Hi, next project: a powered hand exoskeleton for rehabilitation. Stroke patients who can't open their hand would wear it on the right forearm and hand, and it opens and closes the four fingers and the thumb so they can practise gripping real things. Three clinics have asked, and I expect about 20 a year. It should work from buttons or a spoken word, and hold an object of 0.3 kg.

What they want: the index knuckle moved through at least 35° and its middle joint through 40°. A full opening or closing takes 8 s at most. It must open a hand that resists with 4 N at each finger, but never pull any digit with more than 35 N, even if one is clenched and the rest are free. The therapist sets the wrist anywhere from 20° to 30° of extension, and the thumb's opposition over some 15°, and both must stay put under the drive. Keep it under 1 kg on the arm and no more than 180 mm above the forearm, or patients can't use it at a table. Design for an adult: forearm about 60 mm wide at the wrist and 90 mm near the elbow, 260 mm free between the two, fingers 21 mm apart. It's used indoors, and the clinics have medical 12 V, 2 A adapters with a 5.5 x 2.1 plug.

Parts and bought items should stay under 1,500 euros a set. We have the usual prototype shop: printers, mills, lathes, sheet cutting and bending, hot forming, a spring and wire bench, sewing and electronics. Moulders, foundries, stampers, extruders and platers are a phone call away.

# The design

**What the hand asks for**

1. **Load cases.** There are three: opening against 4 N of tone at every finger, holding 0.3 kg, and one digit clenched while the others run free. The third decides the safety parts, the first the actuator.

**Opening by rope, closing by spring**

2. **Ropes pull the hand open and springs close it.** Push rods could do both, but on a shared actuator the first finger to touch an object would stop the other three. A rope goes slack when its finger meets the object, and the others close on. A second set of ropes for closing, off the same actuator, would tie the fingers together again.

3. **One actuator for four fingers, a smaller one for the thumb.** Separate finger actuators of the same kind add 3 × 74 = 222 g and three purchases. That breaks the 1 kg limit and eats into the cost aim. The price is that fingers can't be commanded singly. The finger actuator gives 75 N rated, 100 N peak, and uses 65 of its 100 mm stroke. At 20 mm/s that takes 3.3 s, and at half that speed under load 6.5 s.

4. **The closing springs are sized by the actuator.** Each finger's is 1.5 mm square chrome-silicon wire, 5 N mm per degree, wound up by 136° when open: 680 N mm. On a lever of about 70 mm that is 9.7 N a rope, 39 N for four. The unpowered actuator holds 46 N. Stronger springs would back-drive it, and leave less of the 75 N for a stiff hand.

**Getting 240 mm of actuator onto a forearm**

5. **The finger actuator slopes up at 25° and its ropes turn back round two pulleys.** Laid flat, its rod would end among the cranks, which stand up to about 100 mm above the wrist axis. At 45° its eye alone would be 32.5 + 240 sin 45° = 202 mm above that axis, over the limit. At 25° the rod's cap reaches 141 mm. The pulleys carry 0.8 mm stainless rope at 8 mm radius, so the bend is 20 rope diameters across. A comb with round cheeks then fans the ropes out to the cranks.

**Following a finger that bends at two joints**

6. **Each finger has a six-bar linkage.** One rigid arm would carry the cuff on a circle about one pivot and drag it along the skin. Here the outer four pins are nearly a parallelogram, so the last link turns about 0.8 times as far as the crank and keeps its reach round the curling finger. The thumb needs only a four-bar, whose link swings about the thumb's root.

7. **Link materials follow load and cost.** All links are 2.5 mm thick, to fit the 21 mm pitch.
   - Cranks are 6061 aluminium, because the fanned ropes pull the outer ones sideways.
   - S links are curved struts. I estimate up to 340 MPa when a clenched finger trips its release, more than 6061 stands, so they are 7075.
   - Links that bend noticeably are G10; the others are cheaper phenolic laminate.

8. **Crank feet stop on the plate beneath them,** so a digit can't be pulled beyond open.

**One clenched finger**

9. **Every rope has a release.** With three fingers free at about 10 N each, the fourth rope could see 100 − 30 = 70 N. A forked 7075 clip therefore snaps out of its rope clamp at 30 N, the thumb's at 21 N. It is pushed home again by hand. Electronic current sensing alone can't tell which finger is clenched.

**Keeping rope pull out of the plastic shell**

10. **The wrist clamps metal on metal.** At 75 N the ropes turn the hand with 4.1 N m, at 100 N with 5.5. An aluminium spine under the drive frame takes both wrist bolts, so neither the shell nor the wrist bracket carries this. The clamp screw presses with 2.5 kN at 15 mm radius: 2 × 2500 × 0.15 × 15 mm = 11 N m. The spine is painted, so its clamp face must be masked. An arc slot allows 18° to 33° of extension.

11. **Thumb opposition is a friction hinge** with 20° between stops. Three disc springs press on a fibre washer. The screw is jammed in the moving leaf, so setting the thumb can't loosen it.

12. **Ropes are re-set after each adjustment.** The wrist takes up to 12.6 mm of rope, so each clamp leaves 17 mm of rope beyond its screws to draw through.

**Against the skin**

13. **Cuffs slide along the last link and lock there,** to suit finger length. Each turns on a pin close above the finger. Screws on the skin side are countersunk or end in flat-headed inserts.

**Power and commands**

14. **Two boards.** Four buttons and an offline voice module feed a controller with a two-channel bridge. Stalled motors and logic draw 0.65 + 0.25 + 0.12 = 1.0 A. A rocker switch cuts both motors. Five-core leads serve the actuators and their potentiometers; supply and microphone leads hang beside the arm in spiral wrap.

**Making it, 20 a year**

No part repays a tool, so the cost aim rules out moulding and casting.
- Forearm shell: 2.5 mm copolyester, cut flat and shaped hot. Thumb plate: 4 mm, cut flat.
- Hand plate: 3 mm 5052 aluminium, cut, bent and painted; it carries the linkages.
- Frame, far plate, guard, clamp, carrier, panel parts, tongue: PETG filament, each with a flat face for the bed. The far plate's rear holes are slotted by 1 mm, since two prints shrink unlike.
- Covers, rod cap, comb, brackets, thumb block, cuffs: sintered PA12, for sloping faces without supports.
- Cranks, links, wrist quadrant, bases, hinge leaves, hangers, spine, clips: milled.
- Pins, posts, axles, rope clamps: turned metal. Pulleys, trumpet, crank sleeves: turned acetal.
- Closing springs and bails: wound and bent. Straps and foam: cut to size. Boards: etched and soldered.
- Bought: actuators, pull springs, terminals, buckles, switches, connectors, voice module, fasteners.

**Assembly and service**

1. Screw the button panel to the shell.
2. Fill the frame on its side: thumb drive, axles, pulleys, comb, finger actuator. Close it with the far plate, add the spine, and screw it to the shell.
3. Fit the wrist bracket and thumb block.
4. Build each linkage on its own base, with its cuff.
5. Build the thumb plate and hinge; screw bracket, linkages and thumb to the hand plate; fit pads and straps.
6. Join the hand at the wrist.
7. Hang springs and releases, reeve the ropes, and clamp them with the rods out.
8. Fit boards, leads, covers, liner and forearm straps.

Cover screws open the drive for service; link pins come out after an E-clip.

**Check against the brief**

- Index knuckle 35°, middle joint 40°: to be tested. I estimate about 45° at each.
- Buttons or a spoken word: to be tested. Both are wired in, but the controller's program is still to be written.
- 8 s: met, fingers 3.3 s and thumb 38 / 13 = 2.9 s at no-load speed, twice that at half speed, which they keep up at their rated 75 and 31 N.
- Opening against 4 N: to be tested. I estimate 5 N before the pull springs stretch; at 10 N a cuff stops about 3 mm short.
- Never over 35 N: to be tested. I estimate at most 24 N at a finger and 31 N at the thumb. Friction moves a finger's release between 23 and 39 N of rope pull, which is more than reaches the cuff, so each clip is tried with a spring balance.
- Holding 0.3 kg: to be tested. With 8.5 N estimated at the thumb and friction of 0.4, 2 × 8.5 × 0.4 = 6.8 N against 2.9 N. That takes several fingers: the index alone presses with some 4 N, which holds only 3.2 N. If such a pinch slips, the fingertips need rubber sleeves.
- Wrist 20° to 30°: range met, 18° to 33°. Holding to be tested: a calculated 11 N m against 5.5.
- Opposition 15°: range met, 20°. Holding to be tested: an estimated 1.8 N m against 0.8.
- Under 1 kg: to be weighed. The budget is 800 g, but forearm, hand, fingers and thumb add up to 525 + 150 + 4 × 38 + 81 = 908 g. That is 108 g over the budget and only 92 g under the limit, so frame and covers must be lightened.
- 180 mm above the forearm: met, about 161 mm from the skin with the rod out.
- Forearm room 260 mm: met, the shell is 241 mm long. Inside it is about 69 mm wide at the wrist and 98 mm at the elbow, for arms of 60 and 90 mm. The finger linkages stand 21 mm apart, as asked.
- 12 V, 2 A adapter: met, 1.0 A, and the in-line socket takes its 5.5 x 2.1 plug.
- 1,500 euros: not costed; made and bought parts must be priced before release. The shared actuator, toolless processes and phenolic links serve it.

Open weak spots: link pivots run dry and unsealed, so their wear must be tested, and bushes added if they loosen; a hand with strong tone can back-drive the unpowered actuator, and even 4 N at each finger does (39 + 4 × 4 = 55 N or more against 46), so it needs a brake, unless the clinics, not yet asked, want a hand that closes without power; only 0.9 mm of nylon is left behind one wrist bush, though it carries no clamp load, and the bracket should be widened there.

design.py (build123d, millimetres) builds the pieces and their assembly, and ends with product, the parts list, where each made piece names the folder of its shop programs. Its other words: bodies: what moves as one, the first standing still; joins: how the copies of a body hold; joints: a tree, each at 0 in the pose drawn; stops: copies that meet at the end of a range; loops: pins that close a linkage; couples: gears, screws, belts and cables; springs: their two ends; cables: drawn only; order: each copy with the way it comes from, and how far; show: about six seconds of the product at work; stands: false if it is held, hung or bolted down; mounted: what a wall, door or bench holds; yearly: how many are made in a year; spec: the ratings, loads, sizes and flows of such a product; drives: what moves each axis; tools: tool points with their payload. Part 1 of 4:

FILE: design.py
"""Hand rehabilitation exoskeleton: two linear actuators open four six-bar fingers and a thumb by wire; springs close them."""

import cmath
import functools
import math

from build123d import *


# ---------------------------------------------------------------- sizes
WRIST_Z = 170  # wrist axis above the table; the drive unit's sizes count from this axis
PLASTIC, THUMB_T, HAND_T = 2.5, 4, 3  # plastic sheet of shell and thumb plate, aluminium sheet of the hand plate
FOAM, CUFF_FOAM = 4, 5
M2_HOLE, M3_HOLE, M4_HOLE = 2.4, 3.4, 4.5
SUNK = {2: 4.6, 3: 6.8}  # countersinks for ISO 10642: on the skin side the heads lie flush under whole pads
CHAMFER = 0.3  # lead-in on turned pieces
TAP_CLEAR = 1.7  # a tapping drill's point goes this far past the thread

# Forearm shell
SHELL_AT, SHELL_RISE = (-2, 0, 157), 1.5
SHELL_LENGTH, SHELL_FLAT, SHELL_TAPER = 241, 3, 1.5
SHELL_R, SHELL_ANGLE = 32, 74
FLANK_FRONT, FLANK_REAR = 12, 41
WEBBING, CLOTH, PLY = 25, 1, 1.05  # PLY: from one layer of a lap to the next
STRAP_SLOT = (27, 3)
WRIST_STRAP = dict(at=52, slots=(2.5, 11.5), edge=21, buckle=(-17, -68), tail=8)
ELBOW_STRAP = dict(at=212, slots=(16, 29), edge=41, buckle=(-25, -90), tail=59)
BUCKLE_TILT = 32
SPINE_FEET, FRAME_FEET = (33, 62), (170, 184)  # screws along the shell's top, into the wrist spine and into the frame's rear foot
BRACKET_SCREWS, BRACKET_ANGLE = (4.5, 20.5), 18
BLOCK_SCREWS, BLOCK_ANGLE = (6, 17), 42
SEAT_SCREWS, SEAT_DOWN = (84, 162), 7
LINER_ENDS, LINER_ANGLE = (-2, SHELL_LENGTH - 6), 55
FLANK_VENT = [(93, -3, 3), (93, -15, 3), (153, -21, 3), (153, -3, 3)]  # behind the panel and opposite it
FAR_VENTS = [[(71, -3, 3), (71, -12.8, 3), (86, -14.3, 3), (86, -3, 3)], [(160, -3, 3), (160, -21.7, 3), (191, -24.8, 3), (191, -3, 3)]]  # before and behind it on the far flank
SHOULDER_VENTS, SHOULDER_VENT, VENT_R = (20, 84, 116, 148, 180), (26, 8, 66), 11  # in the far shoulder: their middles along the arm; their length, and between which angles
FLANGED_NUT = (4, 7, 0.8)  # its body, its head and the head's height

# Button panel
PANEL_AT, PANEL_TURN = (123, -3), -5.5
PANEL_W, PANEL_H, PANEL_T = 116, 30, 2
BUTTON_BOARD = (PANEL_W - 2, PANEL_H - 1)
BUTTON_PITCH, BUTTON_D = 26, 13
BUTTONS = [(k - 1.5) * BUTTON_PITCH for k in range(4)]
PANEL_HOLES = [(x, y) for x in (-53, 53) for y in (-10.5, 10.5)]
SEAT_H, BOARD_T, PANEL_Z = 5, 1.6, 12
PANEL_PLUG_AT, LAMP_AT = (-3, 12), (BUTTONS[0], 9.5)

# Actuators: Actuonix L16-100-63-12-P and L12-50-100-12-P, from the rear eye along the rod
EYE_HOLE, ROD_D, CASING, END_CAP = 4.25, 9, 12, 5
FINGER_EYE, FINGER_SLOPE = (180.5, 32.5), 25
L16 = dict(case=58, width=18, below=12.5, casing=161, tip=240)
THUMB_EYE, THUMB_SLOPE, THUMB_Y = (175, 49), 22, -31
L12 = dict(case=42, width=15, below=10.5, casing=95.5, tip=140)
FINGER_STROKE = 65
THUMB_STROKE, THUMB_CLOSE = 38, 36
GRASP = {"fingers": -58, "thumb": -30}  # strokes of a pinch between thumb and index
CAP_TOP, CAP_SCREW_X, WIRE_DROP, WIRE_D = 4.8, 9.5, 10, 0.8
TERMINAL_T, BARREL, TERMINAL_SPLAY = 0.8, (3, 6, 11.5), 17  # ring terminals: the ring's thickness; the barrel's diameter, start and end; two lie under the cap, with two wires each

# Drive frame
FRAME_IN, FRAME_T = 9.5, 3
FRAME_OUT = FRAME_IN + FRAME_T
POST_FRONT, FOOT_END, FOOT_TOP = 34, 82, 5
LEDGE, LEDGE_T = (66, 97.5), 1.6  # under the finger actuator's casing
FRAME_SCREWS = [(168, 3), (182, 3), (40, 6), (40, 25), (69, 1)]
FRAME_PEGS, PEG = [(40, 15.5), (175, 3)], (4, 2.5)  # locate the far plate
REAR_FLOAT = 1  # over the rear foot the far plate's holes are this much longer than wide, since two prints shrink unlike
FOOT_HOLES = [((170, -0.5), 3.5, 0.4), ((204.5, 8), 2, FRAME_T)]  # a dimple and a hole in the rear foot: place, diameter and depth
NEAR_WINDOWS = [[(82, 20), (112, 20), (126, 26), (126, 34), (82, 34)]]  # behind the cover
FAR_WINDOWS = [[(49, 10), (63, 10), (61, 24), (49, 24)], [(144, 23), (171, 23), (171, 35), (144, 46)], [(188, 11), (202, 11), (202, 37), (188, 37)], [(80, 5), (94, 5), (108, 15), (80, 15)], [(110, 42), (131, 44), (131, 52), (115, 56)]]
UPPER_PULLEY, LOWER_PULLEY, REAR_SPACER = (50, 73.5), (68, 38), (214, 35)  # all three bolts lie clear of the boards
AXLES = [UPPER_PULLEY, LOWER_PULLEY, REAR_SPACER]
PULLEY_R, PULLEY_W, AXLE_D, AXLE_SEAT = 8, 18.4, 6, 2
PULLEY_D, KEEPER_GAP, KEEPER_T = 20, 0.5, 2  # a rib behind both pulleys keeps slack wires in their grooves
SPACER = FRAME_IN - 4
GROOVES = (-6.75, -2.25, 2.25, 6.75)
WIRE_RISE, COMB_ENDS, COMB_SLOTS, COMB_SLOT_W = 29, (11, 17), (-14, -3.5), 1.2  # the comb ahead of the lower pulley: along the wires and above its axle
COMB_FLARES = (-20, -10, 12, 22)  # each wire leaves toward its crank over a round cheek, of 16 radius or more, that flares by this angle
COMB_BOLT, COMB_PEG = (14, 5.5), (14, -17)
CLAMP_AT, CLAMP_L, CLAMP_KEY = 101, 6, 1
GUARD_SCREWS = [(-4.5, 16), (4.5, 16)]
CARRIER_IN, CARRIER_OUT = -FRAME_OUT - SPACER, THUMB_Y + 4 + SPACER
CARRIER_SCREWS = [(87, 3.5), (139, 21)]
NOSE_T, NOSE_GAP, NOSE_ANGLE = 1.6, 0.6, 40
THUMB_PULLEY, THUMB_PULLEY_Y = (80, -9), -39.8  # along and above the thumb actuator
CRADLE_OUT, PULLEY_SLOT = -45.4, (-42.7, THUMB_Y - CASING / 2 - 0.15)
HOOD_MOUTH, HOOD_LIP = 245, 7  # a hood keeps the slack thumb wire on its pulley, which comes in from this angle; the hood's lip runs on that way
PULLEY_PIN, PULLEY_PIN_HOLE = 14, 2.97  # its outer end is knurled; drawn plain
TRUMPET_AT, TRUMPET_SPIGOT, TRUMPET_SEAT = (96, THUMB_PULLEY[1] - PULLEY_R), (6.06, 5), (6, 6.3)  # the thumb wire leaves through a trumpet
TRUMPET_D, TRUMPET_NECK, TRUMPET_RIM, TRUMPET_BORE, TRUMPET_R, TRUMPET_FLARE = 13, 8, 2, 3, 12, 48
CONTROLLER_AT, CONTROLLER, CONTROLLER_Y = (172, 28), (76, 32), 17.5
CONTROLLER_HOLES = [(x, y) for x in (-35, 35) for y in (-13, 13)]
SOCKETS = {"supply": (2, -26, -10), "switch": (3, -17.5, -10), "panel": (6, -5, -10), "thumb": (5, 10.5, -10), "voice": (4, 24, -10), "finger": (7, 32, 0)}  # ways, no two alike, and place
VOICE_AT, VOICE_HOLES = (101, 22), (-10, 10)
FAR_SCREWS, FAR_SCREW_Y = [(70, 28), (128, 60), (215, 17)], 17
LEAD_HOLE, LEAD_CLIP = (118, 33), (72, 12)
LEAD_D, HARNESS_WRAP = 3.2, 57

# Cover
WALL, RIDGE_AT, RIDGE_SLOPE, RIDGE_HALF, SAIL_LEAN = 1.5, (26, 114), 19, 15, 9
REAR_FACET = ((226, 0, 34), (226, 10, 34), (220, 0, 80))
POD_TOP = ((72.5, 0, 21), (72.5, -10, 21), (207, 0, 77.5))
POD_FRONT = ((72.5, -27, 21), (100, -50, -3), (85, -50, 26))
POD_FACETS = [POD_TOP, REAR_FACET,
              ((0, 0, 78.5), (10, 0, 78.5), (0, 10, 78.5)),
              ((150, -50, 0), (222, -33, 0), (150, -50, 10)),
              ((152, -49, 21), (227, -26, 32), (221, -33, 73)),
              ((100, -50, -3), (103, -45.5, -10), (129, -50, 12))]
POD_IN, POD_OUT, POD_BLEND = -8, -50, 6
COVER_SEAT, THIN_WALL = 5.8, 1  # depth of the holes for its inserts, and the wall of the sail and of the board's pod
SWITCH_AT = (-19, 15)  # across and up the rear facet

# Wrist
WRIST_ANGLE, WRIST_RANGE = 30, (-12, 3)
WRIST_CLAMP, WRIST_EAR = (15, 0), (-9.5, 32)
BRACKET_Y, BRACKET_T, QUADRANT_Y, QUADRANT_T = -8, 4, 0.5, 3
SADDLE_T, STRIP_T = 5, 1.5
WRIST_BOLTS = ((0, 0), WRIST_CLAMP)
# The spine takes the wires' pull from both wrist bolts into the drive frame; shell and bracket carry none of it.
SPINE_HALF, SPINE_H, SPINE_END, SPINE_BOSS = 3.7, 8, 84, 6  # along the shell's top
SPINE_NECK, SPINE_NECK_Y, SPINE_TOE = (26.5, 49), 8.3, (11, 3)  # it is wider from behind the quadrant to past the frame's post, and a toe runs on under the quadrant
SPINE_SCREWS = (42, 78.5)  # from below into the frame's front foot
WRIST_BUSH, BUSH_HOLE = (8, 4.2, -SPINE_HALF - BRACKET_Y + 0.4), 8.6  # wider than the screw's head, and free in the bracket: no nylon lies in the clamp
QUADRANT_SCREWS = [(-16.5, -4), (-16, 7)]
HAND_BRACKET_SCREWS, HAND_FOOT = [(x, y) for y in (-17.5, 14) for x in (-33, -19.5)], 4.5
HAND_WEB, FAR_WEB_T = 4, 5

# Hand plate: along the hand from the wrist axis, and across it
PLATE_TOP, PLATE_FRONT, PLATE_REAR = -12.5, -95, -14
WING_NEAR, WING_FAR, WING_END, WING_R, WING_ANGLE, WING_FLAT = -51, 42, -59, 7.5, 60, 13
WING_SLOT, WING_SLOT_AT = (22, 3), 7.7
FAR_FRONT = -87
RING_STOP = [(-89, y, 4) for y in (13, 4)]  # a land of the front edge, which the ring finger's guide link meets
TAB_Y, TAB_FRONT, TAB_R, TAB_ANGLE = -25, -51, 11, 34
HAND_STRAP_AT, HAND_STRAP_W, PALM_Z, PALM_RISE = -83, 20, -38, 6  # the hand is thinner by the little finger

# Finger linkage: pins from the crank pivot, along and above the hand plate
LINK_T, LAYER, PIN_HOLE, SLOT_W = 2.5, 2.7, 3, 1.6
LINK_STOCK = 3  # cranks and links are faced from this sheet to within 0.05 of their thickness
GUIDE_PIVOT = (-4, 9.5)
# A Watt six-bar. The crank carries C and E, the guide link D, the arc link C, D and F, the tip link F and G; the S link joins E to G.
# C F G E is nearly a parallelogram: the tip link turns 0.8 times as far as the crank, and so keeps its reach round a curling finger.
# The cuff's pin then takes an adult finger from 0 to about 45 degrees at the knuckle, and from 35 to about 80 at the middle joint.
PINS = {"C": (-37.5, 24.5), "D": (-41, 7), "E": (-51.5, 10), "F": (-67.5, 28.5), "G": (-78.5, 16.5)}
S_PINS = "EG"
TIP_SLOT, TIP_HALF = ((-87.5, 15.2), (-109, -7.5)), 3.6
S_SPACER = 1.6  # the S link stands off behind crank and tip link, so that pin F passes it
STANDARD, LONG, SHORT = (1, 0), (1.07, 4.5), (0.8, 10)  # scale and turn of a set of links
SHORT_PINS = {"C": PINS["C"], "D": (-32, 1.5), "E": (-40.5, -1.5), "F": (-51, 19.5)}  # the little finger's crank turns furthest; these keep its guide link off the knuckle
LOW, TALL = 10, 13  # crank pivot above the plate
FINGER_PITCH, INDEX_Y = 21, -27
FINGERS = {"index": dict(at=-87.5, high=LOW, size=STANDARD, horn=(25, 68.5), bail=13, close=54.5),
           "middle": dict(at=-89, high=TALL, size=LONG, horn=(19.5, 70), bail=14, close=55),
           "ring": dict(at=-81, high=LOW, size=STANDARD, horn=(10, 72), bail=8, close=57.5),
           "little": dict(at=-76, high=LOW, size=SHORT, horn=(6, 67), bail=0, close=65.5)}  # close: the crank's turn in the actuator's stroke
LUG_IN, LUG_OUT, FLANGE_OUT, FLANGE_T = 15.3, 18.3, 23.3, 2
BASE_FRONT, BASE_REAR, BASE_SCREWS, BASE_SCREW_Z, BASE_HOLE = -5, 16, (1, 12), 20.7, 2.2
PIN_D, PIN_HEAD, PIN_HEAD_T, HEAD_CHAMFER = 2.93, 7, 1.2, 0.5
CLIP_GROOVE, CLIP_W, PIN_END = 2.3, 0.65, 0.75  # DIN 6799 2.3
CRANK_PLAY, POST_GRIP, PIN_GRIP, LONG_GRIP = 0.15, LINK_T + 0.2, 2 * LINK_T + 0.3, 2 * LINK_T + S_SPACER + 0.4  # each with its end play
GUIDE_POST_D, POST_THREAD, CRANK_THREAD = 6, 4, 6
CRANK_HOLE, CRANK_PIN_D, CRANK_HEAD, CRANK_HEAD_T = 6, 5.93, 11, 0.9  # head and sleeve take the wire's side pull
CRANK_PIN_L, CRANK_PIN_BORE = LUG_IN + LINK_T / 2 + CRANK_PLAY - 0.05, (4.5, 7.5)  # hollow under its head
SPRING_WIRE, SPRING_R, SPRING_TURNS, SPRING_PITCH = 1.5, 6.1, 7, 1.55  # closing spring of square chrome-silicon wire, 5 N mm a degree
SPRING_FREE, THUMB_SPRING_FREE = 136, 108  # wound up with the hand open: 680 N mm and 1320 MPa, the thumb's 540 and 1050
SPRING_LEGS, SPRING_LEG_ANGLE, SPRING_BEND, SPRING_TAIL, SPRING_Z, SPRING_SLOT = (12.5, 24), 22, 3, 3.3, 14.2, 2
SPRING_ROOM, GUIDE_BOSS, GUIDE_HOLLOW = 7.25, 3, -136  # the guide link keeps this radius free round the crank pivot, which comes to lie at that angle from its own
RING_R, RING_WIRE, EYE_R, HOOK, PULL_LENGTH, PULL_D, PULL_WIRE = 4.5, 1, 2.2, 13.3, 22, 7, 1.1
EYE_OUT, WRAP_L, WRAP_WALL = 2.7, 45, 1
# Inside each wrap a forked clip hangs on the spring's hook and snaps into the wire's clamp. It lets go at 30 N, the thumb's at 21, and is pushed home again by hand.
RELEASE_T, RELEASE_EYE, RELEASE_SLOT, RELEASE_PRONGS = 1.5, (1.6, 2.1), 1.6, (3.3, 14.3)  # the eye's hole and outer radius; where the prongs start and end
RELEASE_ROOT, THUMB_RELEASE_ROOT, RELEASE_NECK = 2.4, 2.15, 1.45  # half widths
BARB, BARB_ANGLE, BARB_LAND, BARB_LEAD = 2.17, 38, 0.4, (1.4, 1.55)  # half width at the crest; the holding flank, which slides dry; the lead-in's length and half width
WIRE_CLAMP, CLAMP_BORE, CLAMP_LIP, CLAMP_GROOVE = (6, 1.2, 11), (4, 4.4), 1.2, (4.8, 2.8)  # outside, wire hole, length; diameter and depth; the groove behind the lip
CLAMP_SCREW_AT, WIRE_TAIL = 8.3, 17  # two set screws pinch the wire; its spare end takes up the wrist's 12.6 mm, and the fit of each finger
SET_SCREW, SET_PITCH, CLAMP_SCREW_L, HANGER_SCREW_L = 2.5, 0.45, 3, 5
BAIL_WIRE, BAIL_HALF, BAIL_R, BAIL_HOOK = 1.2, 2.7, 1.8, 4.6
BAIL_SEAT, BAIL_BAR, BAIL_SPLAY = 0.15, 8, 0.65  # its two hooks lie side by side in the link's slot, and its bar in the hanger: below the slot's middle, and along it
HANGER_T, HANGER_HEELS, HANGER_SLOT, HANGER_SCREW_AT = 4, (-5.3, 4.5), (6.2, 8.7), 7  # the bail draws a hanger against the link, inside the cuff's tower
HANGER_SHORT = {"index": 3.6, "middle": 3.7, "ring": 3.6, "little": 3.6, "thumb": 2.6}  # the link's own hollow stops it this far from the slot's inner end
CUFF_PIVOT, CUFF_PIN, CUFF_PIN_HOLE = (-0.5, -36), (2.5, 14), 2.45  # the cuff turns on the hanger's foot, close above the finger; the pin's end is knurled, and the hole reamed
HANGER_EYE, FORK_HALF, FORK_WALL = 3.1, 4.5, 1.8  # the pin hangs loose in the eye, so that a cuff also rocks sideways with its finger
CUFF_HALF, CUFF_BED, CUFF_END, CUFF_STRAP_W, CUFF_STRAP_LOW = 8.5, -41, 31, 10.5, -59
CUFF_STRAPS = {"tip": (6.5, -32.5), "middle": (17.3, -28.5)}  # front edge, and the seat that it lies on
FINGER_HALF, THUMB_HALF, STRAP_TAB = 9.5, 12.5, 6  # half width of a strap's loop; its free end stands up to be gripped
VENT_D = 1.5
CUFF_DROP, FORK_FLOOR = 25, 3.1  # a cuff swings down this far, until its fork's floor, this far under the pin, meets the hanger's toe
CUFF_SWIVEL, THUMB_SWIVEL = 50, 10  # how far a finger and the thumb have turned their cuffs in the grasp

# Thumb
LEAF_AT, LEAF_TURN, LEAF_REACH, LEAF_W, LEAF_T, LEAF_HOLE, KNUCKLE_R = (-43, -4), 22, 13, 9, 4, 3.2, 5
HINGE_HOLE = 5.1  # the fixed leaf runs on the M5 hinge screw
LEAF_SCREWS, LEAF_END = (8, 16), 19.5  # on the moving leaf, from the hinge's axis
TAB_EDGE, STOP_R = 4.5, 1.2  # the moving leaf's toe and heel stop on the top and on the edge of the hand plate's tab
FRICTION_T, DISC_T, DISCS = 1, 0.55, 3  # fibre washer between the knuckles, and nested disc springs under the screw's head
DOWEL_AT, DOWEL, DOWEL_SEAT, DOWEL_HOLE = 5.4, (2.5, 6), 2.485, 2.55  # ISO 2338 m6, keeps the fixed leaf from turning about its screw
OPPOSITION, OPPOSITION_RANGE = 21, (-6, 14)
THUMB_AT, THUMB_TURN, THUMB_HORN = (-17, -39.5), 12, (46, 47)
THUMB_PINS = {"C": (-33.5, 13), "D": (-35, 26)}  # crank and guide link don't cross, so the link swings about the root of the thumb
THUMB_SLOT_END, THUMB_SLOT_L, THUMB_BAIL, THUMB_CUFF_TURN = (-78.5, -4.2), 16, 2.5, 18
CHEEK_SCREWS, CHEEK_GAP = [(-52, 15.5), (-83.5, -7.6)], 5
TONGUE_SCREW = (21, -22.5)
THUMB_STRAP_AT, THUMB_STRAP_W, THUMB_TAB_W, THUMB_BAND_W = 0, 20, 12, 8
THUMB_STRAP_SLOT = 8.5  # beside the crank

# Sleeves (outside, bore, length) and pulleys (these, then grooves, their root radius and width)
AXLE, SPACER_SLEEVE, CHEEK_SLEEVE = (AXLE_D - 0.1, 3.2, 2 * (FRAME_IN + AXLE_SEAT)), (8, 4.2, SPACER), (5, 2.2, CHEEK_GAP)
WIRE_PULLEY = (PULLEY_D, AXLE_D, PULLEY_W, GROOVES, PULLEY_R - WIRE_D / 2, 2)
CRANK_SLEEVE = (9.6, CRANK_HOLE + 0.1, LUG_IN - LINK_T / 2 - 0.05)
SMALL_PULLEY = (18.4, 3.1, 5, (0,), PULLEY_R - WIRE_D / 2, 2)


# ---------------------------------------------------------------- places
def round_bend(line, radius, angle):
    """On the outer face of a sheet, that far round a bend which starts at line; the flange runs toward -y."""
    return line * Pos(0, 0, -radius) * Rot(angle, 0, 0) * Pos(0, 0, radius)


def across(y):
    """A side view's sketch plane at y; it extrudes toward the thumb side."""
    return Plane((0, y, 0), x_dir=(1, 0, 0), z_dir=(0, -1, 0))


def facet(corners):
    a, b, c = map(Vector, corners)
    return Plane(a, x_dir=b - a, z_dir=(b - a).cross(c - a))


def spot(place, *at):
    return (place * Pos(*at)).position


SIDE, FLIP = Rot(90, 0, 0), Rot(180, 0, 0)
UNIT = Pos(0, 0, WRIST_Z)
SHELL = Pos(SHELL_AT) * Rot(0, -SHELL_RISE, 0)
SHELL_IN_UNIT = UNIT.inverse() * SHELL
SHOULDER = Pos(0, -SHELL_FLAT, 0) * Rot(0, 0, -SHELL_TAPER)
FLANK = round_bend(SHOULDER, SHELL_R, SHELL_ANGLE)
PANEL = FLANK * Pos(*PANEL_AT) * Rot(0, 0, PANEL_TURN)
ON_SPINE, ON_FOOT, UNDER_SPINE = ([Pos(x, 0, 0) for x in xs] for xs in (SPINE_FEET, FRAME_FEET, SPINE_SCREWS))
AT_BRACKET = [round_bend(SHOULDER, SHELL_R, BRACKET_ANGLE) * Pos(x, 0, 0) for x in BRACKET_SCREWS]
AT_BLOCK = [round_bend(SHOULDER, SHELL_R, BLOCK_ANGLE) * Pos(x, 0, 0) for x in BLOCK_SCREWS]
AT_SEAT = [FLANK * Pos(x, -SEAT_DOWN, 0) for x in SEAT_SCREWS]
FINGER_AXIS = Pos(FINGER_EYE[0], 0, FINGER_EYE[1]) * Rot(0, FINGER_SLOPE, 0) * Rot(0, 0, 180)
THUMB_AXIS = Pos(THUMB_EYE[0], THUMB_Y, THUMB_EYE[1]) * Rot(0, -THUMB_SLOPE, 0) * Rot(0, 0, 180)
COMB = Pos(LOWER_PULLEY[0], 0, LOWER_PULLEY[1]) * Rot(0, WIRE_RISE, 0) * Rot(0, 0, 180)
TRUMPET = THUMB_AXIS * Pos(TRUMPET_AT[0], THUMB_Y - THUMB_PULLEY_Y - (TRUMPET_BORE - WIRE_D) / 2, TRUMPET_AT[1]) * Rot(0, 90, 0)
RIDGE = Plane(Pos(RIDGE_AT[0], 0, RIDGE_AT[1]) * Rot(0, RIDGE_SLOPE, 0))
POD_ROOF = Pos(POD_TOP[0]) * Rot(0, -math.degrees(math.atan2(POD_TOP[2][2] - POD_TOP[0][2], POD_TOP[2][0] - POD_TOP[0][0])), 0)
SWITCH = Location(facet(REAR_FACET)) * Pos(SWITCH_AT[0], SWITCH_AT[1] + 15) * Rot(0, 0, 90)
BOARD = Pos(CONTROLLER_AT[0], CONTROLLER_Y, CONTROLLER_AT[1]) * Rot(0, 0, 180) * SIDE
HAND = UNIT * Rot(0, WRIST_ANGLE, 0)
PLATE = HAND * Pos(0, 0, PLATE_TOP)
NEAR_WING, FAR_WING, TAB_LINE = Pos(0, WING_NEAR, 0), Pos(0, WING_FAR, 0) * Rot(0, 0, 180), Pos(0, TAB_Y, 0)
TAB = round_bend(TAB_LINE, TAB_R, TAB_ANGLE)
FIXED_LEAF = PLATE * TAB * Pos(*LEAF_AT) * Rot(0, 0, LEAF_TURN)
HINGE = FIXED_LEAF * Pos(0, -LEAF_REACH, KNUCKLE_R)
THUMB_PLATE = HINGE * Rot(OPPOSITION, 0, 0) * Pos(0, 0, -KNUCKLE_R)
LEAF_X = LEAF_W + FRICTION_T
THUMB_ON_PLATE = Pos(*THUMB_AT) * Rot(0, 0, THUMB_TURN)
THUMB = THUMB_PLATE * THUMB_ON_PLATE * Pos(0, 0, LOW) * SIDE
for k, finger in enumerate(FINGERS.values()):
    finger["y"] = INDEX_Y + k * FINGER_PITCH
    finger["place"] = PLATE * Pos(finger["at"], finger["y"], finger["high"]) * SIDE
DIGITS = {**{name: dict(f, side=1) for name, f in FINGERS.items()}, "thumb": dict(place=THUMB, horn=THUMB_HORN, high=LOW, close=THUMB_CLOSE, side=-1)}
BASE_HOLES = [(f["at"] + x, f["y"] - BASE_SCREW_Z) for f in FINGERS.values() for x in BASE_SCREWS]
THUMB_BASE_HOLES = [tuple(spot(THUMB_ON_PLATE, x, BASE_SCREW_Z))[:2] for x in BASE_SCREWS]
# Countersunk screws, each with its size: the top of its head, on the skin side
IN_SHELL = [(p * Pos(0, 0, -PLASTIC) * FLIP, 3) for p in ON_SPINE + ON_FOOT + AT_BLOCK + AT_SEAT]
IN_HAND_PLATE = [(p * Pos(0, 0, -HAND_T) * FLIP, d) for d, places in ((2, [Pos(*p) for p in BASE_HOLES]), (3, [Pos(*p) for p in HAND_BRACKET_SCREWS] + [TAB * Pos(*LEAF_AT)])) for p in places]
IN_THUMB_PLATE = [(Pos(*p, -THUMB_T) * FLIP, d) for d, spots in ((2, THUMB_BASE_HOLES), (3, [(LEAF_X, -y) for y in LEAF_SCREWS] + [TONGUE_SCREW])) for p in spots]


# ---------------------------------------------------------------- sketch helpers
def closed(edges):
    face = Face(Wire(edges))
    return face if face.normal_at().Z > 0 else -face


def outline(points):
    """A face with straight sides; a third number rounds that corner."""
    spots, ends, edges = [Vector(p[0], p[1]) for p in points], [], []
    for k, p in enumerate(points):
        a, b = (spots[k - 1] - spots[k]).normalized(), (spots[(k + 1) % len(spots)] - spots[k]).normalized()
        r, half = p[2] if len(p) > 2 else 0, math.radians(a.get_angle(b)) / 2
        ends.append((spots[k] + a * r / math.tan(half), spots[k] + b * r / math.tan(half)))
        if r:
            edges.append(Edge.make_three_point_arc(ends[k][0], spots[k] + (a + b).normalized() * (r / math.sin(half) - r), ends[k][1]))
    return closed(edges + [Edge.make_line(ends[k - 1][1], ends[k][0]) for k in range(len(ends))])


def belt(circles):
    """The face inside a belt laid anticlockwise round circles (x, y, r); it passes on the near side of those with a negative radius."""
    runs, edges = [], []
    for (x, y, r), (x2, y2, r2) in zip(circles, circles[1:] + circles[:1]):
        way = complex(x2 - x, y2 - y)
        out = -1j * way / abs(way) * cmath.exp(-1j * math.asin((r2 - r) / abs(way)))
        runs.append((complex(x, y) + r * out, complex(x2, y2) + r2 * out))
    for k, (x, y, r) in enumerate(circles):
        centre, a, (b, c) = complex(x, y), runs[k - 1][1], runs[k]
        wrap = cmath.phase((b - centre) / (a - centre)) % math.tau - (math.tau if r < 0 else 0)
        middle = centre + (a - centre) * cmath.exp(0.5j * wrap)
        edges += [Edge.make_three_point_arc(*[(p.real, p.imag) for p in (a, middle, b)]), Edge.make_line((b.real, b.imag), (c.real, c.imag))]
    return closed(edges)


def slot(a, b, width):
    return belt([(*a, width / 2), (*b, width / 2)])


def beside(path, gap):
    """The line that runs that far to the left of a line of points (x, y, radius of the bend)."""
    spots, side = [complex(p[0], p[1]) for p in path], []
    ways = [(b - a) / abs(b - a) for a, b in zip(spots, spots[1:])]
    for p, at, before, after in zip(path, spots, ways[:1] + ways, ways + ways[-1:]):
        turn = cmath.phase(after / before)
        corner = at + 1j * gap * before * cmath.exp(0.5j * turn) / math.cos(turn / 2)
        side.append((corner.real, corner.imag, *[r - gap * math.copysign(1, turn) for r in p[2:]]))
    return side


def band(path, thickness=CLOTH):
    """The section of a strap along its middle line."""
    return outline(beside(path, thickness / 2) + beside(path, -thickness / 2)[::-1])


def polar(radius, angle, centre=(0, 0)):
    return centre[0] + radius * math.cos(math.radians(angle)), centre[1] + radius * math.sin(math.radians(angle))


def sized(point, size):
    """A point or circle of the standard links, in a longer or shorter set."""
    z = complex(*point[:2]) * cmath.rect(size[0], math.radians(size[1]))
    return (z.real, z.imag, *[r * size[0] for r in point[2:]])


def heading(a, b):
    return math.degrees(math.atan2(b[1] - a[1], b[0] - a[0]))


def roll_section(radius, thickness, angle):
    """The end view of a bend that starts at the origin and turns down toward -x."""
    outer, inner = ([polar(r, 90 + angle * k / 2, (0, -radius)) for k in range(3)] for r in (radius, radius - thickness))
    return closed([Edge.make_three_point_arc(*outer), Edge.make_line(outer[2], inner[2]), Edge.make_three_point_arc(*inner[::-1]), Edge.make_line(inner[0], outer[0])])


def end_view(line, x):
    return Plane(line * Location(Plane.YZ.offset(x)))


def flat_piece(face, thickness):
    with BuildPart() as piece:
        with BuildSketch():
            add(face)
        extrude(amount=thickness)
    return piece.part


def turned(points):
    """A round piece about z, from its half section (radius, z)."""
    with BuildPart() as piece:
        with BuildSketch(Plane.XZ):
            add(outline(points))
        revolve(axis=Axis.Z)
    return piece.part


def bore(place, d, start, end):
    """A cylinder along the z of a place."""
    return place * Pos(0, 0, start) * Solid.make_cylinder(d / 2, end - start)


def clearance(d):
    return {2: M2_HOLE, 3: M3_HOLE}[d]


def sunk(screws, depth):
    """Countersunk holes through a sheet."""
    return [place * turned([(0, 0.5), (SUNK[d] / 2 + 0.5, 0.5), (clearance(d) / 2, (clearance(d) - SUNK[d]) / 2), (clearance(d) / 2, -depth - 0.5), (0, -depth - 0.5)]) for place, d in screws]


def pin_y(at, d, start, end):
    """A cylinder across the drive unit, from y = start to end."""
    return Solid.make_cylinder(d / 2, end - start, Plane((at[0], start, at[1]), z_dir=(0, 1, 0)))


# ---------------------------------------------------------------- forearm shell, liner and straps
def top_strip(start, end):
    corners = [spot(SHOULDER, x, 0, 0) for x in (start, end)]
    return outline([(p.X, p.Y) for p in corners] + [(p.X, -p.Y) for p in corners[::-1]])


def flank_face():
    with BuildSketch() as flank:
        add(outline([(0, 0), (0, -FLANK_FRONT, 5), (SHELL_LENGTH, -FLANK_REAR, 7), (SHELL_LENGTH, 0)]))
        with Locations([(s["at"], -down) for s in (WRIST_STRAP, ELBOW_STRAP) for down in s["slots"]]):
            RectangleRounded(*STRAP_SLOT, 1, mode=Mode.SUBTRACT)
        add(outline(FLANK_VENT), mode=Mode.SUBTRACT)
    return flank.sketch.face()


def shoulder_vent(x):
    length, first, last = SHOULDER_VENT
    with BuildPart() as vent:
        with BuildSketch(end_view(round_bend(SHOULDER, SHELL_R, first) * Pos(0, 0, 1), x - length / 2)):
            add(roll_section(SHELL_R + 1, PLASTIC + 2, last - first))
        extrude(amount=length)
        fillet(vent.edges().filter_by(lambda e: abs(e.length - PLASTIC - 2) < 0.01), VENT_R)
    return vent.part


def make_forearm_shell():
    with BuildPart() as shell:
        with BuildSketch(end_view(SHOULDER, 0)):
            add(roll_section(SHELL_R, PLASTIC, SHELL_ANGLE))
        extrude(amount=SHELL_LENGTH)
        with BuildSketch(Plane(FLANK)):
            add(flank_face())
        extrude(amount=-PLASTIC)
        mirror(about=Plane.XZ)
        with BuildSketch():
            add(top_strip(0, SHELL_LENGTH))
        extrude(amount=-PLASTIC)
        vents = [shoulder_vent(x) for x in SHOULDER_VENTS] + [FLANK * Pos(0, 0, -PLASTIC - 1) * flat_piece(outline(corners), PLASTIC + 2) for corners in FAR_VENTS]
        add([vent.mirror(Plane.XZ) for vent in vents], mode=Mode.SUBTRACT)
        add(sunk(IN_SHELL, PLASTIC) + [bore(p, FLANGED_NUT[0], -PLASTIC - 1, 1) for p in AT_BRACKET], mode=Mode.SUBTRACT)
    return shell.part


def shell_form(grow=0):
    """The solid that the shell's thumb side wraps: the pieces that sit on the shell are cut to it."""
    r = SHELL_R + grow
    corner = r * math.tan(math.radians(SHELL_ANGLE / 2))
    foot = polar(70, 180 + SHELL_ANGLE, (-corner, grow))
    with BuildPart() as form:
        with BuildSketch(end_view(SHOULDER, -25)):
            add(outline([(25, grow), (-corner, grow, r), foot, (25, foot[1])]))
        extrude(amount=SHELL_LENGTH + 50)
    return form.part


def make_liner():
    under = SHOULDER * Pos(0, 0, -PLASTIC)
    with BuildPart() as liner:
        with BuildSketch(end_view(under, LINER_ENDS[0])):
            add(roll_section(SHELL_R - PLASTIC, FOAM, LINER_ANGLE))
        extrude(amount=LINER_ENDS[1] - LINER_ENDS[0])
        mirror(about=Plane.XZ)
        with BuildSketch(Plane.XY.offset(-PLASTIC)):
            add(top_strip(*LINER_ENDS))
        extrude(amount=-FOAM)
    return liner.part


def buckle_place(strap):
    """x along the arm, y round it toward the far side, z toward the skin."""
    return Pos(strap["at"], *strap["buckle"]) * Rot(-BUCKLE_TILT, 0, 0)


def strap_path(strap, side):
    """Webbing from the shell to the buckle: side -1 passes its cam, side 1 is sewn to its back.
    Its end goes round the bar between the shell's two slots and back down the skin side, where it is box-stitched to itself."""
    def on_flank(down, out):
        p = spot(FLANK, strap["at"] - 0.9 - down * 0.007, -down, out)
        return -side * p.Y, p.Z

    def at_buckle(y, z):
        p = spot(buckle_place(strap), 0, y, z)
        return p.Y, p.Z

    upper, lower = strap["slots"]
    inside, outside = -PLASTIC - 0.9, 0.9
    if side < 0:
        run = [(*on_flank(strap["edge"] + 3, inside), 8), (*at_buckle(-21, -3), 8), (*at_buckle(17, -3), 3), at_buckle(17 + 0.55 * strap["tail"], -3 - 0.85 * strap["tail"])]
        lap = [*run[:2], at_buckle(-15.5, -3)]
    else:
        knee, low = on_flank(strap["edge"] + 8, inside), at_buckle(25, 0.5)
        run = [(*knee, 14), (0.5 * knee[0], low[1] + 1, 22), (*low, 12), at_buckle(2, 0.5)]
        lap = [run[0], polar(21, heading(knee, run[1]), knee)]
    eye = [(*on_flank(down, out), 1.5) for down, out in ((upper, inside - PLY), (upper, outside), (lower, outside), (lower, inside))]
    return beside([eye[-1][:2], *lap], -side * PLY)[:0:-1] + eye + run


def webbing(strap, side):
    with BuildPart() as piece:
        with BuildSketch(Plane.YZ):
            add(band(strap_path(strap, side)))
        extrude(amount=WEBBING / 2, both=True)
    return piece.part


def make_wrist_tail():
    return webbing(WRIST_STRAP, -1)


def make_wrist_strap():
    return webbing(WRIST_STRAP, 1)


def make_elbow_tail():
    return webbing(ELBOW_STRAP, -1)


def make_elbow_strap():
    return webbing(ELBOW_STRAP, 1)


def make_buckle_body():  # cam buckle for 25 mm webbing
    with BuildPart() as body:
        with BuildSketch(Plane.YZ):
            add(outline([(-13, 0, 1), (-13, -5, 2), (4, -13, 5), (13, -11, 4), (13, 0, 1)]))
        extrude(amount=16, both=True)
        with Locations((0, 0, -12.5)):
            Box(WEBBING + 2, 40, 20, mode=Mode.SUBTRACT)
        add(bore(Pos(0, 6, -8) * Rot(0, 90, 0), 3, -17, 17), mode=Mode.SUBTRACT)
    return body.part


def make_buckle_lever():
    with BuildPart() as lever:
        with BuildSketch(Plane.YZ):
            add(belt([(6, -8, 4.5), (-4, -2.5, -5), (-13, -9, 1.5)]))
        extrude(amount=WEBBING / 2 + 0.5, both=True)
        with BuildSketch(Plane.XY.offset(-10.4)):
            add(outline([(-12, -12), (-9, -21, 8), (9, -21, 8), (12, -12)]))
        extrude(amount=2.5)
        add(bore(Pos(0, 6, -8) * Rot(0, 90, 0), 3, -16, 16))
    return lever.part


# ---------------------------------------------------------------- button panel
def make_panel_seat():
    to_panel = PANEL.inverse()
    with BuildPart() as seat:
        with BuildSketch(Plane.XY.offset(SEAT_H)):
            RectangleRounded(*BUTTON_BOARD, 3)
            with Locations((-18, 0), (18, 0)):
                RectangleRounded(21, PANEL_H - 7, 3, mode=Mode.SUBTRACT)
            with Locations((-50, 0), (50, 0)):
                RectangleRounded(9, 11, 3, mode=Mode.SUBTRACT)
        extrude(amount=-SEAT_H - 4)
        with BuildSketch(Plane.XY.offset(SEAT_H)):  # room for the leads under the board
            with Locations([(x + lead, 0) for x in BUTTONS for lead in (-6.25, 6.25)]):
                RectangleRounded(4, 9, 1)
            with Locations(PANEL_PLUG_AT):
                RectangleRounded(17, 8, 1)
        extrude(amount=-2.6, mode=Mode.SUBTRACT)
        add(to_panel * shell_form(), mode=Mode.SUBTRACT)
        add([bore(Pos(*p), M3_HOLE, -5, SEAT_H) for p in PANEL_HOLES] + [bore(Pos(*p), 6.2, -5, SEAT_H - 2) for p in PANEL_HOLES], mode=Mode.SUBTRACT)
        add([bore(to_panel * p, 4, -1, SEAT_H) for p in AT_SEAT], mode=Mode.SUBTRACT)
    return seat.part


def make_button_board():
    with BuildPart() as board:
        with BuildSketch():
            RectangleRounded(*BUTTON_BOARD, 3)
            with Locations(PANEL_HOLES):
                Circle(1.6, mode=Mode.SUBTRACT)
        extrude(amount=BOARD_T)
    return board.part


def make_button_plate():
    w, h, notch = PANEL_W / 2, PANEL_H / 2, PANEL_PLUG_AT[0]
    with BuildPart() as plate:
        with BuildSketch():
            add(outline([(-w, -h, 2), (6 - w, -h, 1), (6 - w, -h - 6, 2), (w - 4, -h - 6, 2), (w - 4, -h, 1), (w, -h, 2), (w, h, 2),
                         (notch + 10.5, h, 2), (notch + 10.5, h - 4.5, 1), (notch - 10.5, h - 4.5, 1), (notch - 10.5, h, 2), (-w, h, 2)]))
            with Locations([(x, 0) for x in BUTTONS]):
                RectangleRounded(BUTTON_D + 3, BUTTON_D + 1, 4.5, mode=Mode.SUBTRACT)
        extrude(amount=PANEL_T)
        add([bore(Pos(*p), 7, SEAT_H + BOARD_T - PANEL_Z, 0) for p in PANEL_HOLES])
        add([bore(Pos(*p), M3_HOLE, -8, PANEL_T) for p in PANEL_HOLES], mode=Mode.SUBTRACT)
    return plate.part


def make_tactile_switch():  # 12 x 12 x 7.3 with a square stem
    with BuildPart() as switch:
        Box(12, 12, 3.8, align=(Align.CENTER, Align.CENTER, Align.MIN))
        Box(3.8, 3.8, 7.3, align=(Align.CENTER, Align.CENTER, Align.MIN))
    return switch.part


def make_button_cap():
    with BuildPart() as cap:
        add(turned([(0, 4.4), (BUTTON_D / 2, 4.4), (BUTTON_D / 2, 7), (BUTTON_D / 2 - 0.5, 7), (BUTTON_D / 2 - 0.5, 10, 1.2), (0, 10)]))
        Box(3.8, 3.8, 7.3, align=(Align.CENTER, Align.CENTER, Align.MIN), mode=Mode.SUBTRACT)
    return cap.part


def make_panel_plug():  # six-way 2.54 mm angled header with its plug
    with BuildPart() as plug:
        with BuildSketch():
            with Locations((0, 8)):
                Rectangle(6 * 2.54, 18.5)
        extrude(amount=2.54)
        with BuildSketch(Plane.XY.offset(2.54)):
            with Locations((0, 9)), GridLocations(2.54, 1, 6, 1):
                Rectangle(1.5, 3)
            with Locations((0, 1)), GridLocations(2.54, 1, 6, 1):
                Rectangle(1, 2)
            with Locations((0, 3.2)):  # the seam between header and plug, and those between the plug's ways
                Rectangle(6 * 2.54, 0.4)
            with Locations((0, 10.25)), GridLocations(2.54, 1, 5, 1):
                Rectangle(0.3, 14)
        extrude(amount=-0.6, mode=Mode.SUBTRACT)
    return plug.part


# ---------------------------------------------------------------- actuators
def motor_case(unit):
    with BuildPart() as case:
        with BuildSketch(Plane.YZ.offset(5)):
            with Locations((0, (7.5 - unit["below"]) / 2)):
                RectangleRounded(unit["width"], 7.5 + unit["below"], 3)
        extrude(amount=unit["case"] - 5)
        with BuildSketch(Plane.XZ):
            add(outline([(-4.5, -4.5, 4), (5, -4.5), (5, 4.5), (-4.5, 4.5, 4)]))
            Circle(EYE_HOLE / 2, mode=Mode.SUBTRACT)
        extrude(amount=4, both=True)
        flanks = [side * unit["width"] / 2 for side in (-1, 1)]
        with Locations([((unit["case"] + END_CAP) / 2, y, -1.5) for y in flanks]):  # the motor lies sunk between two end caps
            Box(unit["case"] - 3 * END_CAP, 2, CASING, mode=Mode.SUBTRACT)
        with Locations([(unit["case"] - END_CAP / 2, y, 4) for y in flanks]):  # pockets of the front cap's screws
            Box(2.4, 3, 4.5, mode=Mode.SUBTRACT)
    return case.part


def casing(unit):
    with BuildPart() as tube:
        with BuildSketch(Plane.YZ.offset(unit["case"])):
            RectangleRounded(CASING, CASING, 1)
            Circle(ROD_D / 2 + 0.05, mode=Mode.SUBTRACT)
        extrude(amount=unit["casing"] - unit["case"])
    return tube.part


def rod(unit, stroke, eye):
    tip = Pos(unit["tip"], 0, 0) * eye
    with BuildPart() as piece:
        with BuildSketch(Plane.YZ.offset(unit["case"] + stroke)):
            Circle(ROD_D / 2)
        extrude(amount=unit["tip"] - 5 - unit["case"] - stroke)
        with BuildSketch(Plane(tip)):
            add(outline([(-5, -4), (4.5, -4, 2), (4.5, 4, 2), (-5, 4)]))
            Circle(EYE_HOLE / 2, mode=Mode.SUBTRACT)
        extrude(amount=3, both=True)
    return piece.part


def make_rod_cap():
    with BuildPart() as cap:
        with BuildSketch(Plane.XZ):
            add(outline([(-4, 0.5 - WIRE_DROP), (13, 0.5 - WIRE_DROP, 0.8), (13, -5.5, 0.8), (6, -5.5), (6, CAP_TOP, 1), (-4, CAP_TOP)]))
        extrude(amount=5.7, both=True)
        with Locations((-0.75, 0, 0)):
            Box(10.5, 8.4, 6.4, mode=Mode.SUBTRACT)
        add([bore(Pos(), M3_HOLE, -WIRE_DROP, 6), bore(Pos(), 4, -WIRE_DROP, 4.5 - WIRE_DROP), bore(Pos(CAP_SCREW_X, 0), M3_HOLE, -WIRE_DROP, 0)], mode=Mode.SUBTRACT)
    return cap.part


def make_terminal(screw):  # stainless ring terminal, swaged onto the wire; the barrel points along -x
    d, start, end = BARREL
    with BuildPart() as terminal:
        with BuildSketch():
            add(belt([(0, 0, screw / 2 + 1.7), (-start - 1, 0, 0.9)]))
            Circle(screw / 2 + 0.1, mode=Mode.SUBTRACT)
        extrude(amount=TERMINAL_T)
        with BuildSketch(Plane.YZ.offset(-end)):
            with Locations((0, d / 2)):
                Circle(d / 2)
                SlotOverall((5 - screw) * WIRE_D + 0.2, WIRE_D + 0.1, mode=Mode.SUBTRACT)
        extrude(amount=end - start)
    return terminal.part


# ---------------------------------------------------------------- drive frame
BEHIND_PULLEYS = heading(LOWER_PULLEY, UPPER_PULLEY) - 90  # where the wires run from one pulley to the other


def shell_top(x):
    return SHELL_AT[2] - WRIST_Z + (x - SHELL_AT[0]) * math.tan(math.radians(SHELL_RISE))


def in_unit(x, z):
    """A point of the shell's side view, counted from the wrist axis."""
    p = spot(SHELL_IN_UNIT, x, 0, z)
    return p.X, p.Z


def on_comb(x, z):
    p = spot(COMB, x, 0, z)
    return p.X, p.Z


def frame_face(tail, windows):
    """A side plate with its two windows beside the casing; tail is its outline behind them, and the other windows lighten it."""
    base = lambda x, r=0: (x, shell_top(x) + 0.3, r)
    with BuildSketch() as side:
        add(outline([base(POST_FRONT), base(56, 1), (61, -3.5, 5), (92, -3.5, 5), (130, 14, 10), (156, 16, 3), base(161), base(188.5), (192.5, 4, 2), base(208), base(218, 1), *tail,
                     (122, 72, 2), (43, 100, 3), (43, 59, 4), (53, 48, 3), (45.5, 33, 3), (POST_FRONT, 31, 2)]))
        add(outline([(65.5, 88.5, 1), (60.5, 76.5, 2), (81, 67, 3), (87.5, 81, 1)]), mode=Mode.SUBTRACT)
        add(outline([(92.5, 77.5, 3), (80.5, 44, 2), (101, 42, 2), (111.5, 70, 2)]), mode=Mode.SUBTRACT)
        add([outline([(*p, 2.5) for p in corners]) for corners in windows], mode=Mode.SUBTRACT)
        with Locations(*AXLES, on_comb(*COMB_BOLT)):
            Circle(M3_HOLE / 2, mode=Mode.SUBTRACT)
        with Locations(FINGER_EYE):
            Circle(M4_HOLE / 2, mode=Mode.SUBTRACT)
    return side.sketch.face()


def clamp_block(play=0):
    return FINGER_AXIS * Pos(CLAMP_AT, 0, -0.5) * Box(CLAMP_L + play, 2 * (FRAME_IN + CLAMP_KEY), 17 + play, mode=Mode.PRIVATE)


def seats():
    """The seats of the axles and of the comb's pegs in both plates, each with its lead-in."""
    ends = lambda r, deep: [(0, -FRAME_IN - deep), (r, -FRAME_IN - deep), (r, -FRAME_IN - 0.6), (r + 0.6, -FRAME_IN), (r + 0.6, FRAME_IN), (r, FRAME_IN + 0.6), (r, FRAME_IN + deep), (0, FRAME_IN + deep)]
    return [Pos(x, 0, z) * SIDE * turned(ends(d / 2 + 0.1, AXLE_SEAT)) for (x, z), d in [(p, AXLE_D) for p in AXLES] + [(on_comb(*COMB_PEG), PEG[0])]]


def peg(length):
    """A tapered peg along z."""
    r = PEG[0] / 2
    return turned([(0, 0), (r, 0), (r, length - 0.8), (r - 0.6, length), (0, length)])

def make_frame():
    """The thumb-side plate, with the post and front foot that stand on the wrist spine, and the rear foot that stands on the shell."""
    on_spine = lambda x: in_unit(x - SHELL_AT[0], SPINE_H)
    base, keeper, (x, z) = lambda x: (x, shell_top(x)), PULLEY_D / 2 + KEEPER_GAP + KEEPER_T / 2, LOWER_PULLEY
    corner = lambda a, b: (*polar(keeper / math.cos(math.radians((a - b) / 2)), (a + b) / 2, LOWER_PULLEY), keeper - 0.1)
    with BuildPart() as frame:
        with BuildSketch(across(-FRAME_IN)):
            add(frame_face([(214, 18, 10), (212, 27, 2), (220, 31, 3), (220, 40.5, 4), (172, 40, 6), (158, 33, 10), (130, 42, 4), (110, 43, 2)], NEAR_WINDOWS))
        extrude(amount=FRAME_T)
        with BuildSketch(across(FRAME_IN)):
            add(outline([(POST_FRONT, on_spine(POST_FRONT)[1]), on_spine(FOOT_END), (FOOT_END, FOOT_TOP, 2), (45, FOOT_TOP, 3), (45, 29, 2), (POST_FRONT, 29)]))
            add(outline([base(162), base(188), (188, 8, 2), (162, 8, 2)]))
            add(band([polar(keeper, BEHIND_PULLEYS, UPPER_PULLEY), corner(BEHIND_PULLEYS, -90), (x - 3, z - keeper)], KEEPER_T))
        extrude(amount=2 * FRAME_IN)
        with BuildSketch(Plane(FINGER_AXIS * Pos(0, FRAME_IN, 0) * SIDE)):  # a nest for the actuator's eye
            add(outline([(-7, -7, 6), (4.5, -7), (4.5, 7), (-7, 7, 6)]))
            Circle(M4_HOLE / 2 + 0.1, mode=Mode.SUBTRACT)
        extrude(amount=SPACER + 3)
        with BuildSketch(Plane(FINGER_AXIS * Pos(0, FRAME_IN - SPACER + 0.1, 0) * SIDE)):
            add(outline([(-4.8, -4.8, 4), (5, -4.8), (5, 4.8), (-4.8, 4.8, 4)]))
        extrude(amount=4, mode=Mode.SUBTRACT)
        with BuildSketch(Plane(FINGER_AXIS * Pos(0, FRAME_OUT, 0) * SIDE)):  # the ledge comes out flush, to stand on the bed
            with Locations((LEDGE[0], -CASING / 2 - 0.3)):
                Rectangle(LEDGE[1] - LEDGE[0], LEDGE_T, align=(Align.MIN, Align.MAX))
        extrude(amount=FRAME_OUT + CASING / 2)
        add([Pos(x, FRAME_IN, z) * Rot(-90, 0, 0) * peg(PEG[1]) for x, z in FRAME_PEGS])
        add([pin_y(p, M3_HOLE, -FRAME_OUT, 0) for p in CARRIER_SCREWS] + [clamp_block(0.4)] + seats(), mode=Mode.SUBTRACT)
        add([pin_y(p, 4, FRAME_IN - 7, FRAME_IN) for p in FRAME_SCREWS] + [bore(SHELL_IN_UNIT * p, 4, -1, 6.5) for p in ON_FOOT], mode=Mode.SUBTRACT)
        add([bore(SHELL_IN_UNIT * p, 4, SPINE_H - 1, SPINE_H + 5.5) for p in UNDER_SPINE], mode=Mode.SUBTRACT)
        add([bore(Pos(POST_FRONT, y, z) * Rot(0, 90, 0), 4, -1, 7) for y, z in GUARD_SCREWS], mode=Mode.SUBTRACT)
        add([pin_y(at, d, -FRAME_OUT, deep - FRAME_OUT) for at, d, deep in FOOT_HOLES], mode=Mode.SUBTRACT)
    return frame.part


def board_bosses():
    return [(CONTROLLER_AT[0] - x, CONTROLLER_AT[1] + z) for x, z in CONTROLLER_HOLES]


def voice_bosses():
    return [(VOICE_AT[0] + x, VOICE_AT[1]) for x in VOICE_HOLES]


def make_far_plate():
    with BuildPart() as plate:
        with BuildSketch(across(FRAME_OUT)):
            add(frame_face([(220.5, 39, 4), (211, 45, 3), (170, 47, 10), (135, 64, 6)], FAR_WINDOWS))
        extrude(amount=FRAME_T)
        add([pin_y(p, 5.5, FRAME_OUT, CONTROLLER_Y) for p in board_bosses()])
        add([pin_y(p, 6, FRAME_OUT, FRAME_OUT + 2) for p in voice_bosses()] + [pin_y(p, 8, FRAME_OUT, FRAME_OUT + 2) for p in FAR_SCREWS])
        add([pin_y(p, 3, CONTROLLER_Y - 5.5, CONTROLLER_Y) for p in board_bosses()] + [pin_y(LEAD_CLIP, M3_HOLE, 0, FRAME_OUT)], mode=Mode.SUBTRACT)
        add([pin_y(p, 3, FRAME_IN, FRAME_OUT + 2) for p in voice_bosses()] + [pin_y(p, 4, FRAME_IN, FRAME_OUT + 2) for p in FAR_SCREWS], mode=Mode.SUBTRACT)
        add([pin_y(LEAD_HOLE, 9, 0, FRAME_OUT), clamp_block(0.4)] + seats(), mode=Mode.SUBTRACT)
        with BuildSketch(across(FRAME_OUT)):
            for at, d in [(p, M3_HOLE) for p in FRAME_SCREWS] + [(p, PEG[0] + 0.3) for p in FRAME_PEGS]:
                with Locations(at):
                    if at[0] > FOOT_END:
                        SlotCenterToCenter(REAR_FLOAT, d)
                    else:
                        Circle(d / 2)
        extrude(amount=FRAME_T, mode=Mode.SUBTRACT)
    return plate.part


def make_casing_clamp():
    with BuildPart() as clamp:
        with BuildSketch():
            with Locations((0, -0.5)):
                Rectangle(2 * (FRAME_IN + CLAMP_KEY), 17)
            RectangleRounded(CASING + 0.3, CASING + 0.3, 0.8, mode=Mode.SUBTRACT)
        extrude(amount=CLAMP_L)
    return clamp.part


def comb_cheek(k, along):
    """Across the drive unit: where a wire's cheek stands, that far into the comb."""
    radius = (COMB_ENDS[1] - COMB_ENDS[0]) / math.sin(math.radians(abs(COMB_FLARES[k])))
    return GROOVES[k] + math.copysign(COMB_SLOT_W / 2 + radius - math.sqrt(radius**2 - along**2), COMB_FLARES[k])


def make_wire_comb():
    rear, front = COMB_ENDS
    with BuildPart() as comb:
        with BuildSketch(Plane.XZ):
            add(belt([(*COMB_PEG, (front - rear) / 2), (*COMB_BOLT, (front - rear) / 2)]))
            with Locations(COMB_BOLT):
                Circle(3.6)
                Circle(M3_HOLE / 2, mode=Mode.SUBTRACT)
        extrude(amount=FRAME_IN, both=True)
        add([Pos(COMB_PEG[0], side * FRAME_IN, COMB_PEG[1]) * Rot(-90 * side, 0, 0) * peg(AXLE_SEAT - 0.2) for side in (-1, 1)])
        with BuildSketch(Plane.XY.offset(COMB_SLOTS[0])):
            for k, y in enumerate(GROOVES):
                cheek = [(rear + along, -comb_cheek(k, along)) for along in (0, (front - rear) / 2, front - rear)]
                back = math.copysign(COMB_SLOT_W / 2 + 0.2, COMB_FLARES[k]) - y
                add(closed([Edge.make_three_point_arc(*cheek), *Wire.make_polygon([cheek[2], (front, back), (rear, back), cheek[0]], close=False).edges()]))
        extrude(amount=COMB_SLOTS[1] - COMB_SLOTS[0], mode=Mode.SUBTRACT)
    return comb.part


def make_front_guard():
    with BuildPart() as guard:
        with BuildSketch():
            add(outline([(-11, 2, 4), (11, 2, 4), (11, 40, 6), (-11, 40, 6)]))
            with Locations(GUARD_SCREWS):
                Circle(M3_HOLE / 2, mode=Mode.SUBTRACT)
        extrude(amount=FRAME_T)
    return guard.part


def grooved(outside, hole, width, grooves, root, mouth):
    rim = outside / 2
    half = [(hole / 2, CHAMFER), (hole / 2 + CHAMFER, 0), (rim, 0)]
    for z in grooves:
        half += [(rim, width / 2 + z - mouth / 2), (root, width / 2 + z - mouth / 2), (root, width / 2 + z + mouth / 2), (rim, width / 2 + z + mouth / 2)]
    return turned(half + [(rim, width), (hole / 2 + CHAMFER, width), (hole / 2, width - CHAMFER)])


def make_wire_pulley():
    return grooved(*WIRE_PULLEY)


def make_thumb_pulley():
    return grooved(*SMALL_PULLEY)


def sleeve(d, hole, length):
    return turned([(hole / 2, 0), (d / 2 - CHAMFER, 0), (d / 2, CHAMFER), (d / 2, length - CHAMFER), (d / 2 - CHAMFER, length), (hole / 2, length)])


def make_crank_sleeve():
    return sleeve(*CRANK_SLEEVE)


def make_axle():
    return sleeve(*AXLE)


def make_spacer():
    return sleeve(*SPACER_SLEEVE)


def along_thumb(x, z):
    p = spot(THUMB_AXIS, x, 0, z)
    return p.X, p.Z


def trumpet_wall(angle):
    """Radius and height of the trumpet's flare, that far round it."""
    return polar(TRUMPET_R, 180 - angle, (TRUMPET_BORE / 2 + TRUMPET_R, 0))


def make_rope_trumpet():
    (spigot, long), mouth = TRUMPET_SPIGOT, trumpet_wall(TRUMPET_FLARE)
    with BuildPart() as trumpet:
        with BuildSketch(Plane.XZ):
            with BuildLine():
                Polyline(trumpet_wall(0), (TRUMPET_BORE / 2, -long), (spigot / 2 - CHAMFER, -long), (spigot / 2, CHAMFER - long), (spigot / 2, 0), (TRUMPET_NECK / 2, 0),
                         (TRUMPET_D / 2, mouth[1] - TRUMPET_RIM), (TRUMPET_D / 2, mouth[1]), mouth)
                ThreePointArc(mouth, trumpet_wall(TRUMPET_FLARE / 2), trumpet_wall(0))
            make_face()
        revolve(axis=Axis.Z)
    return trumpet.part
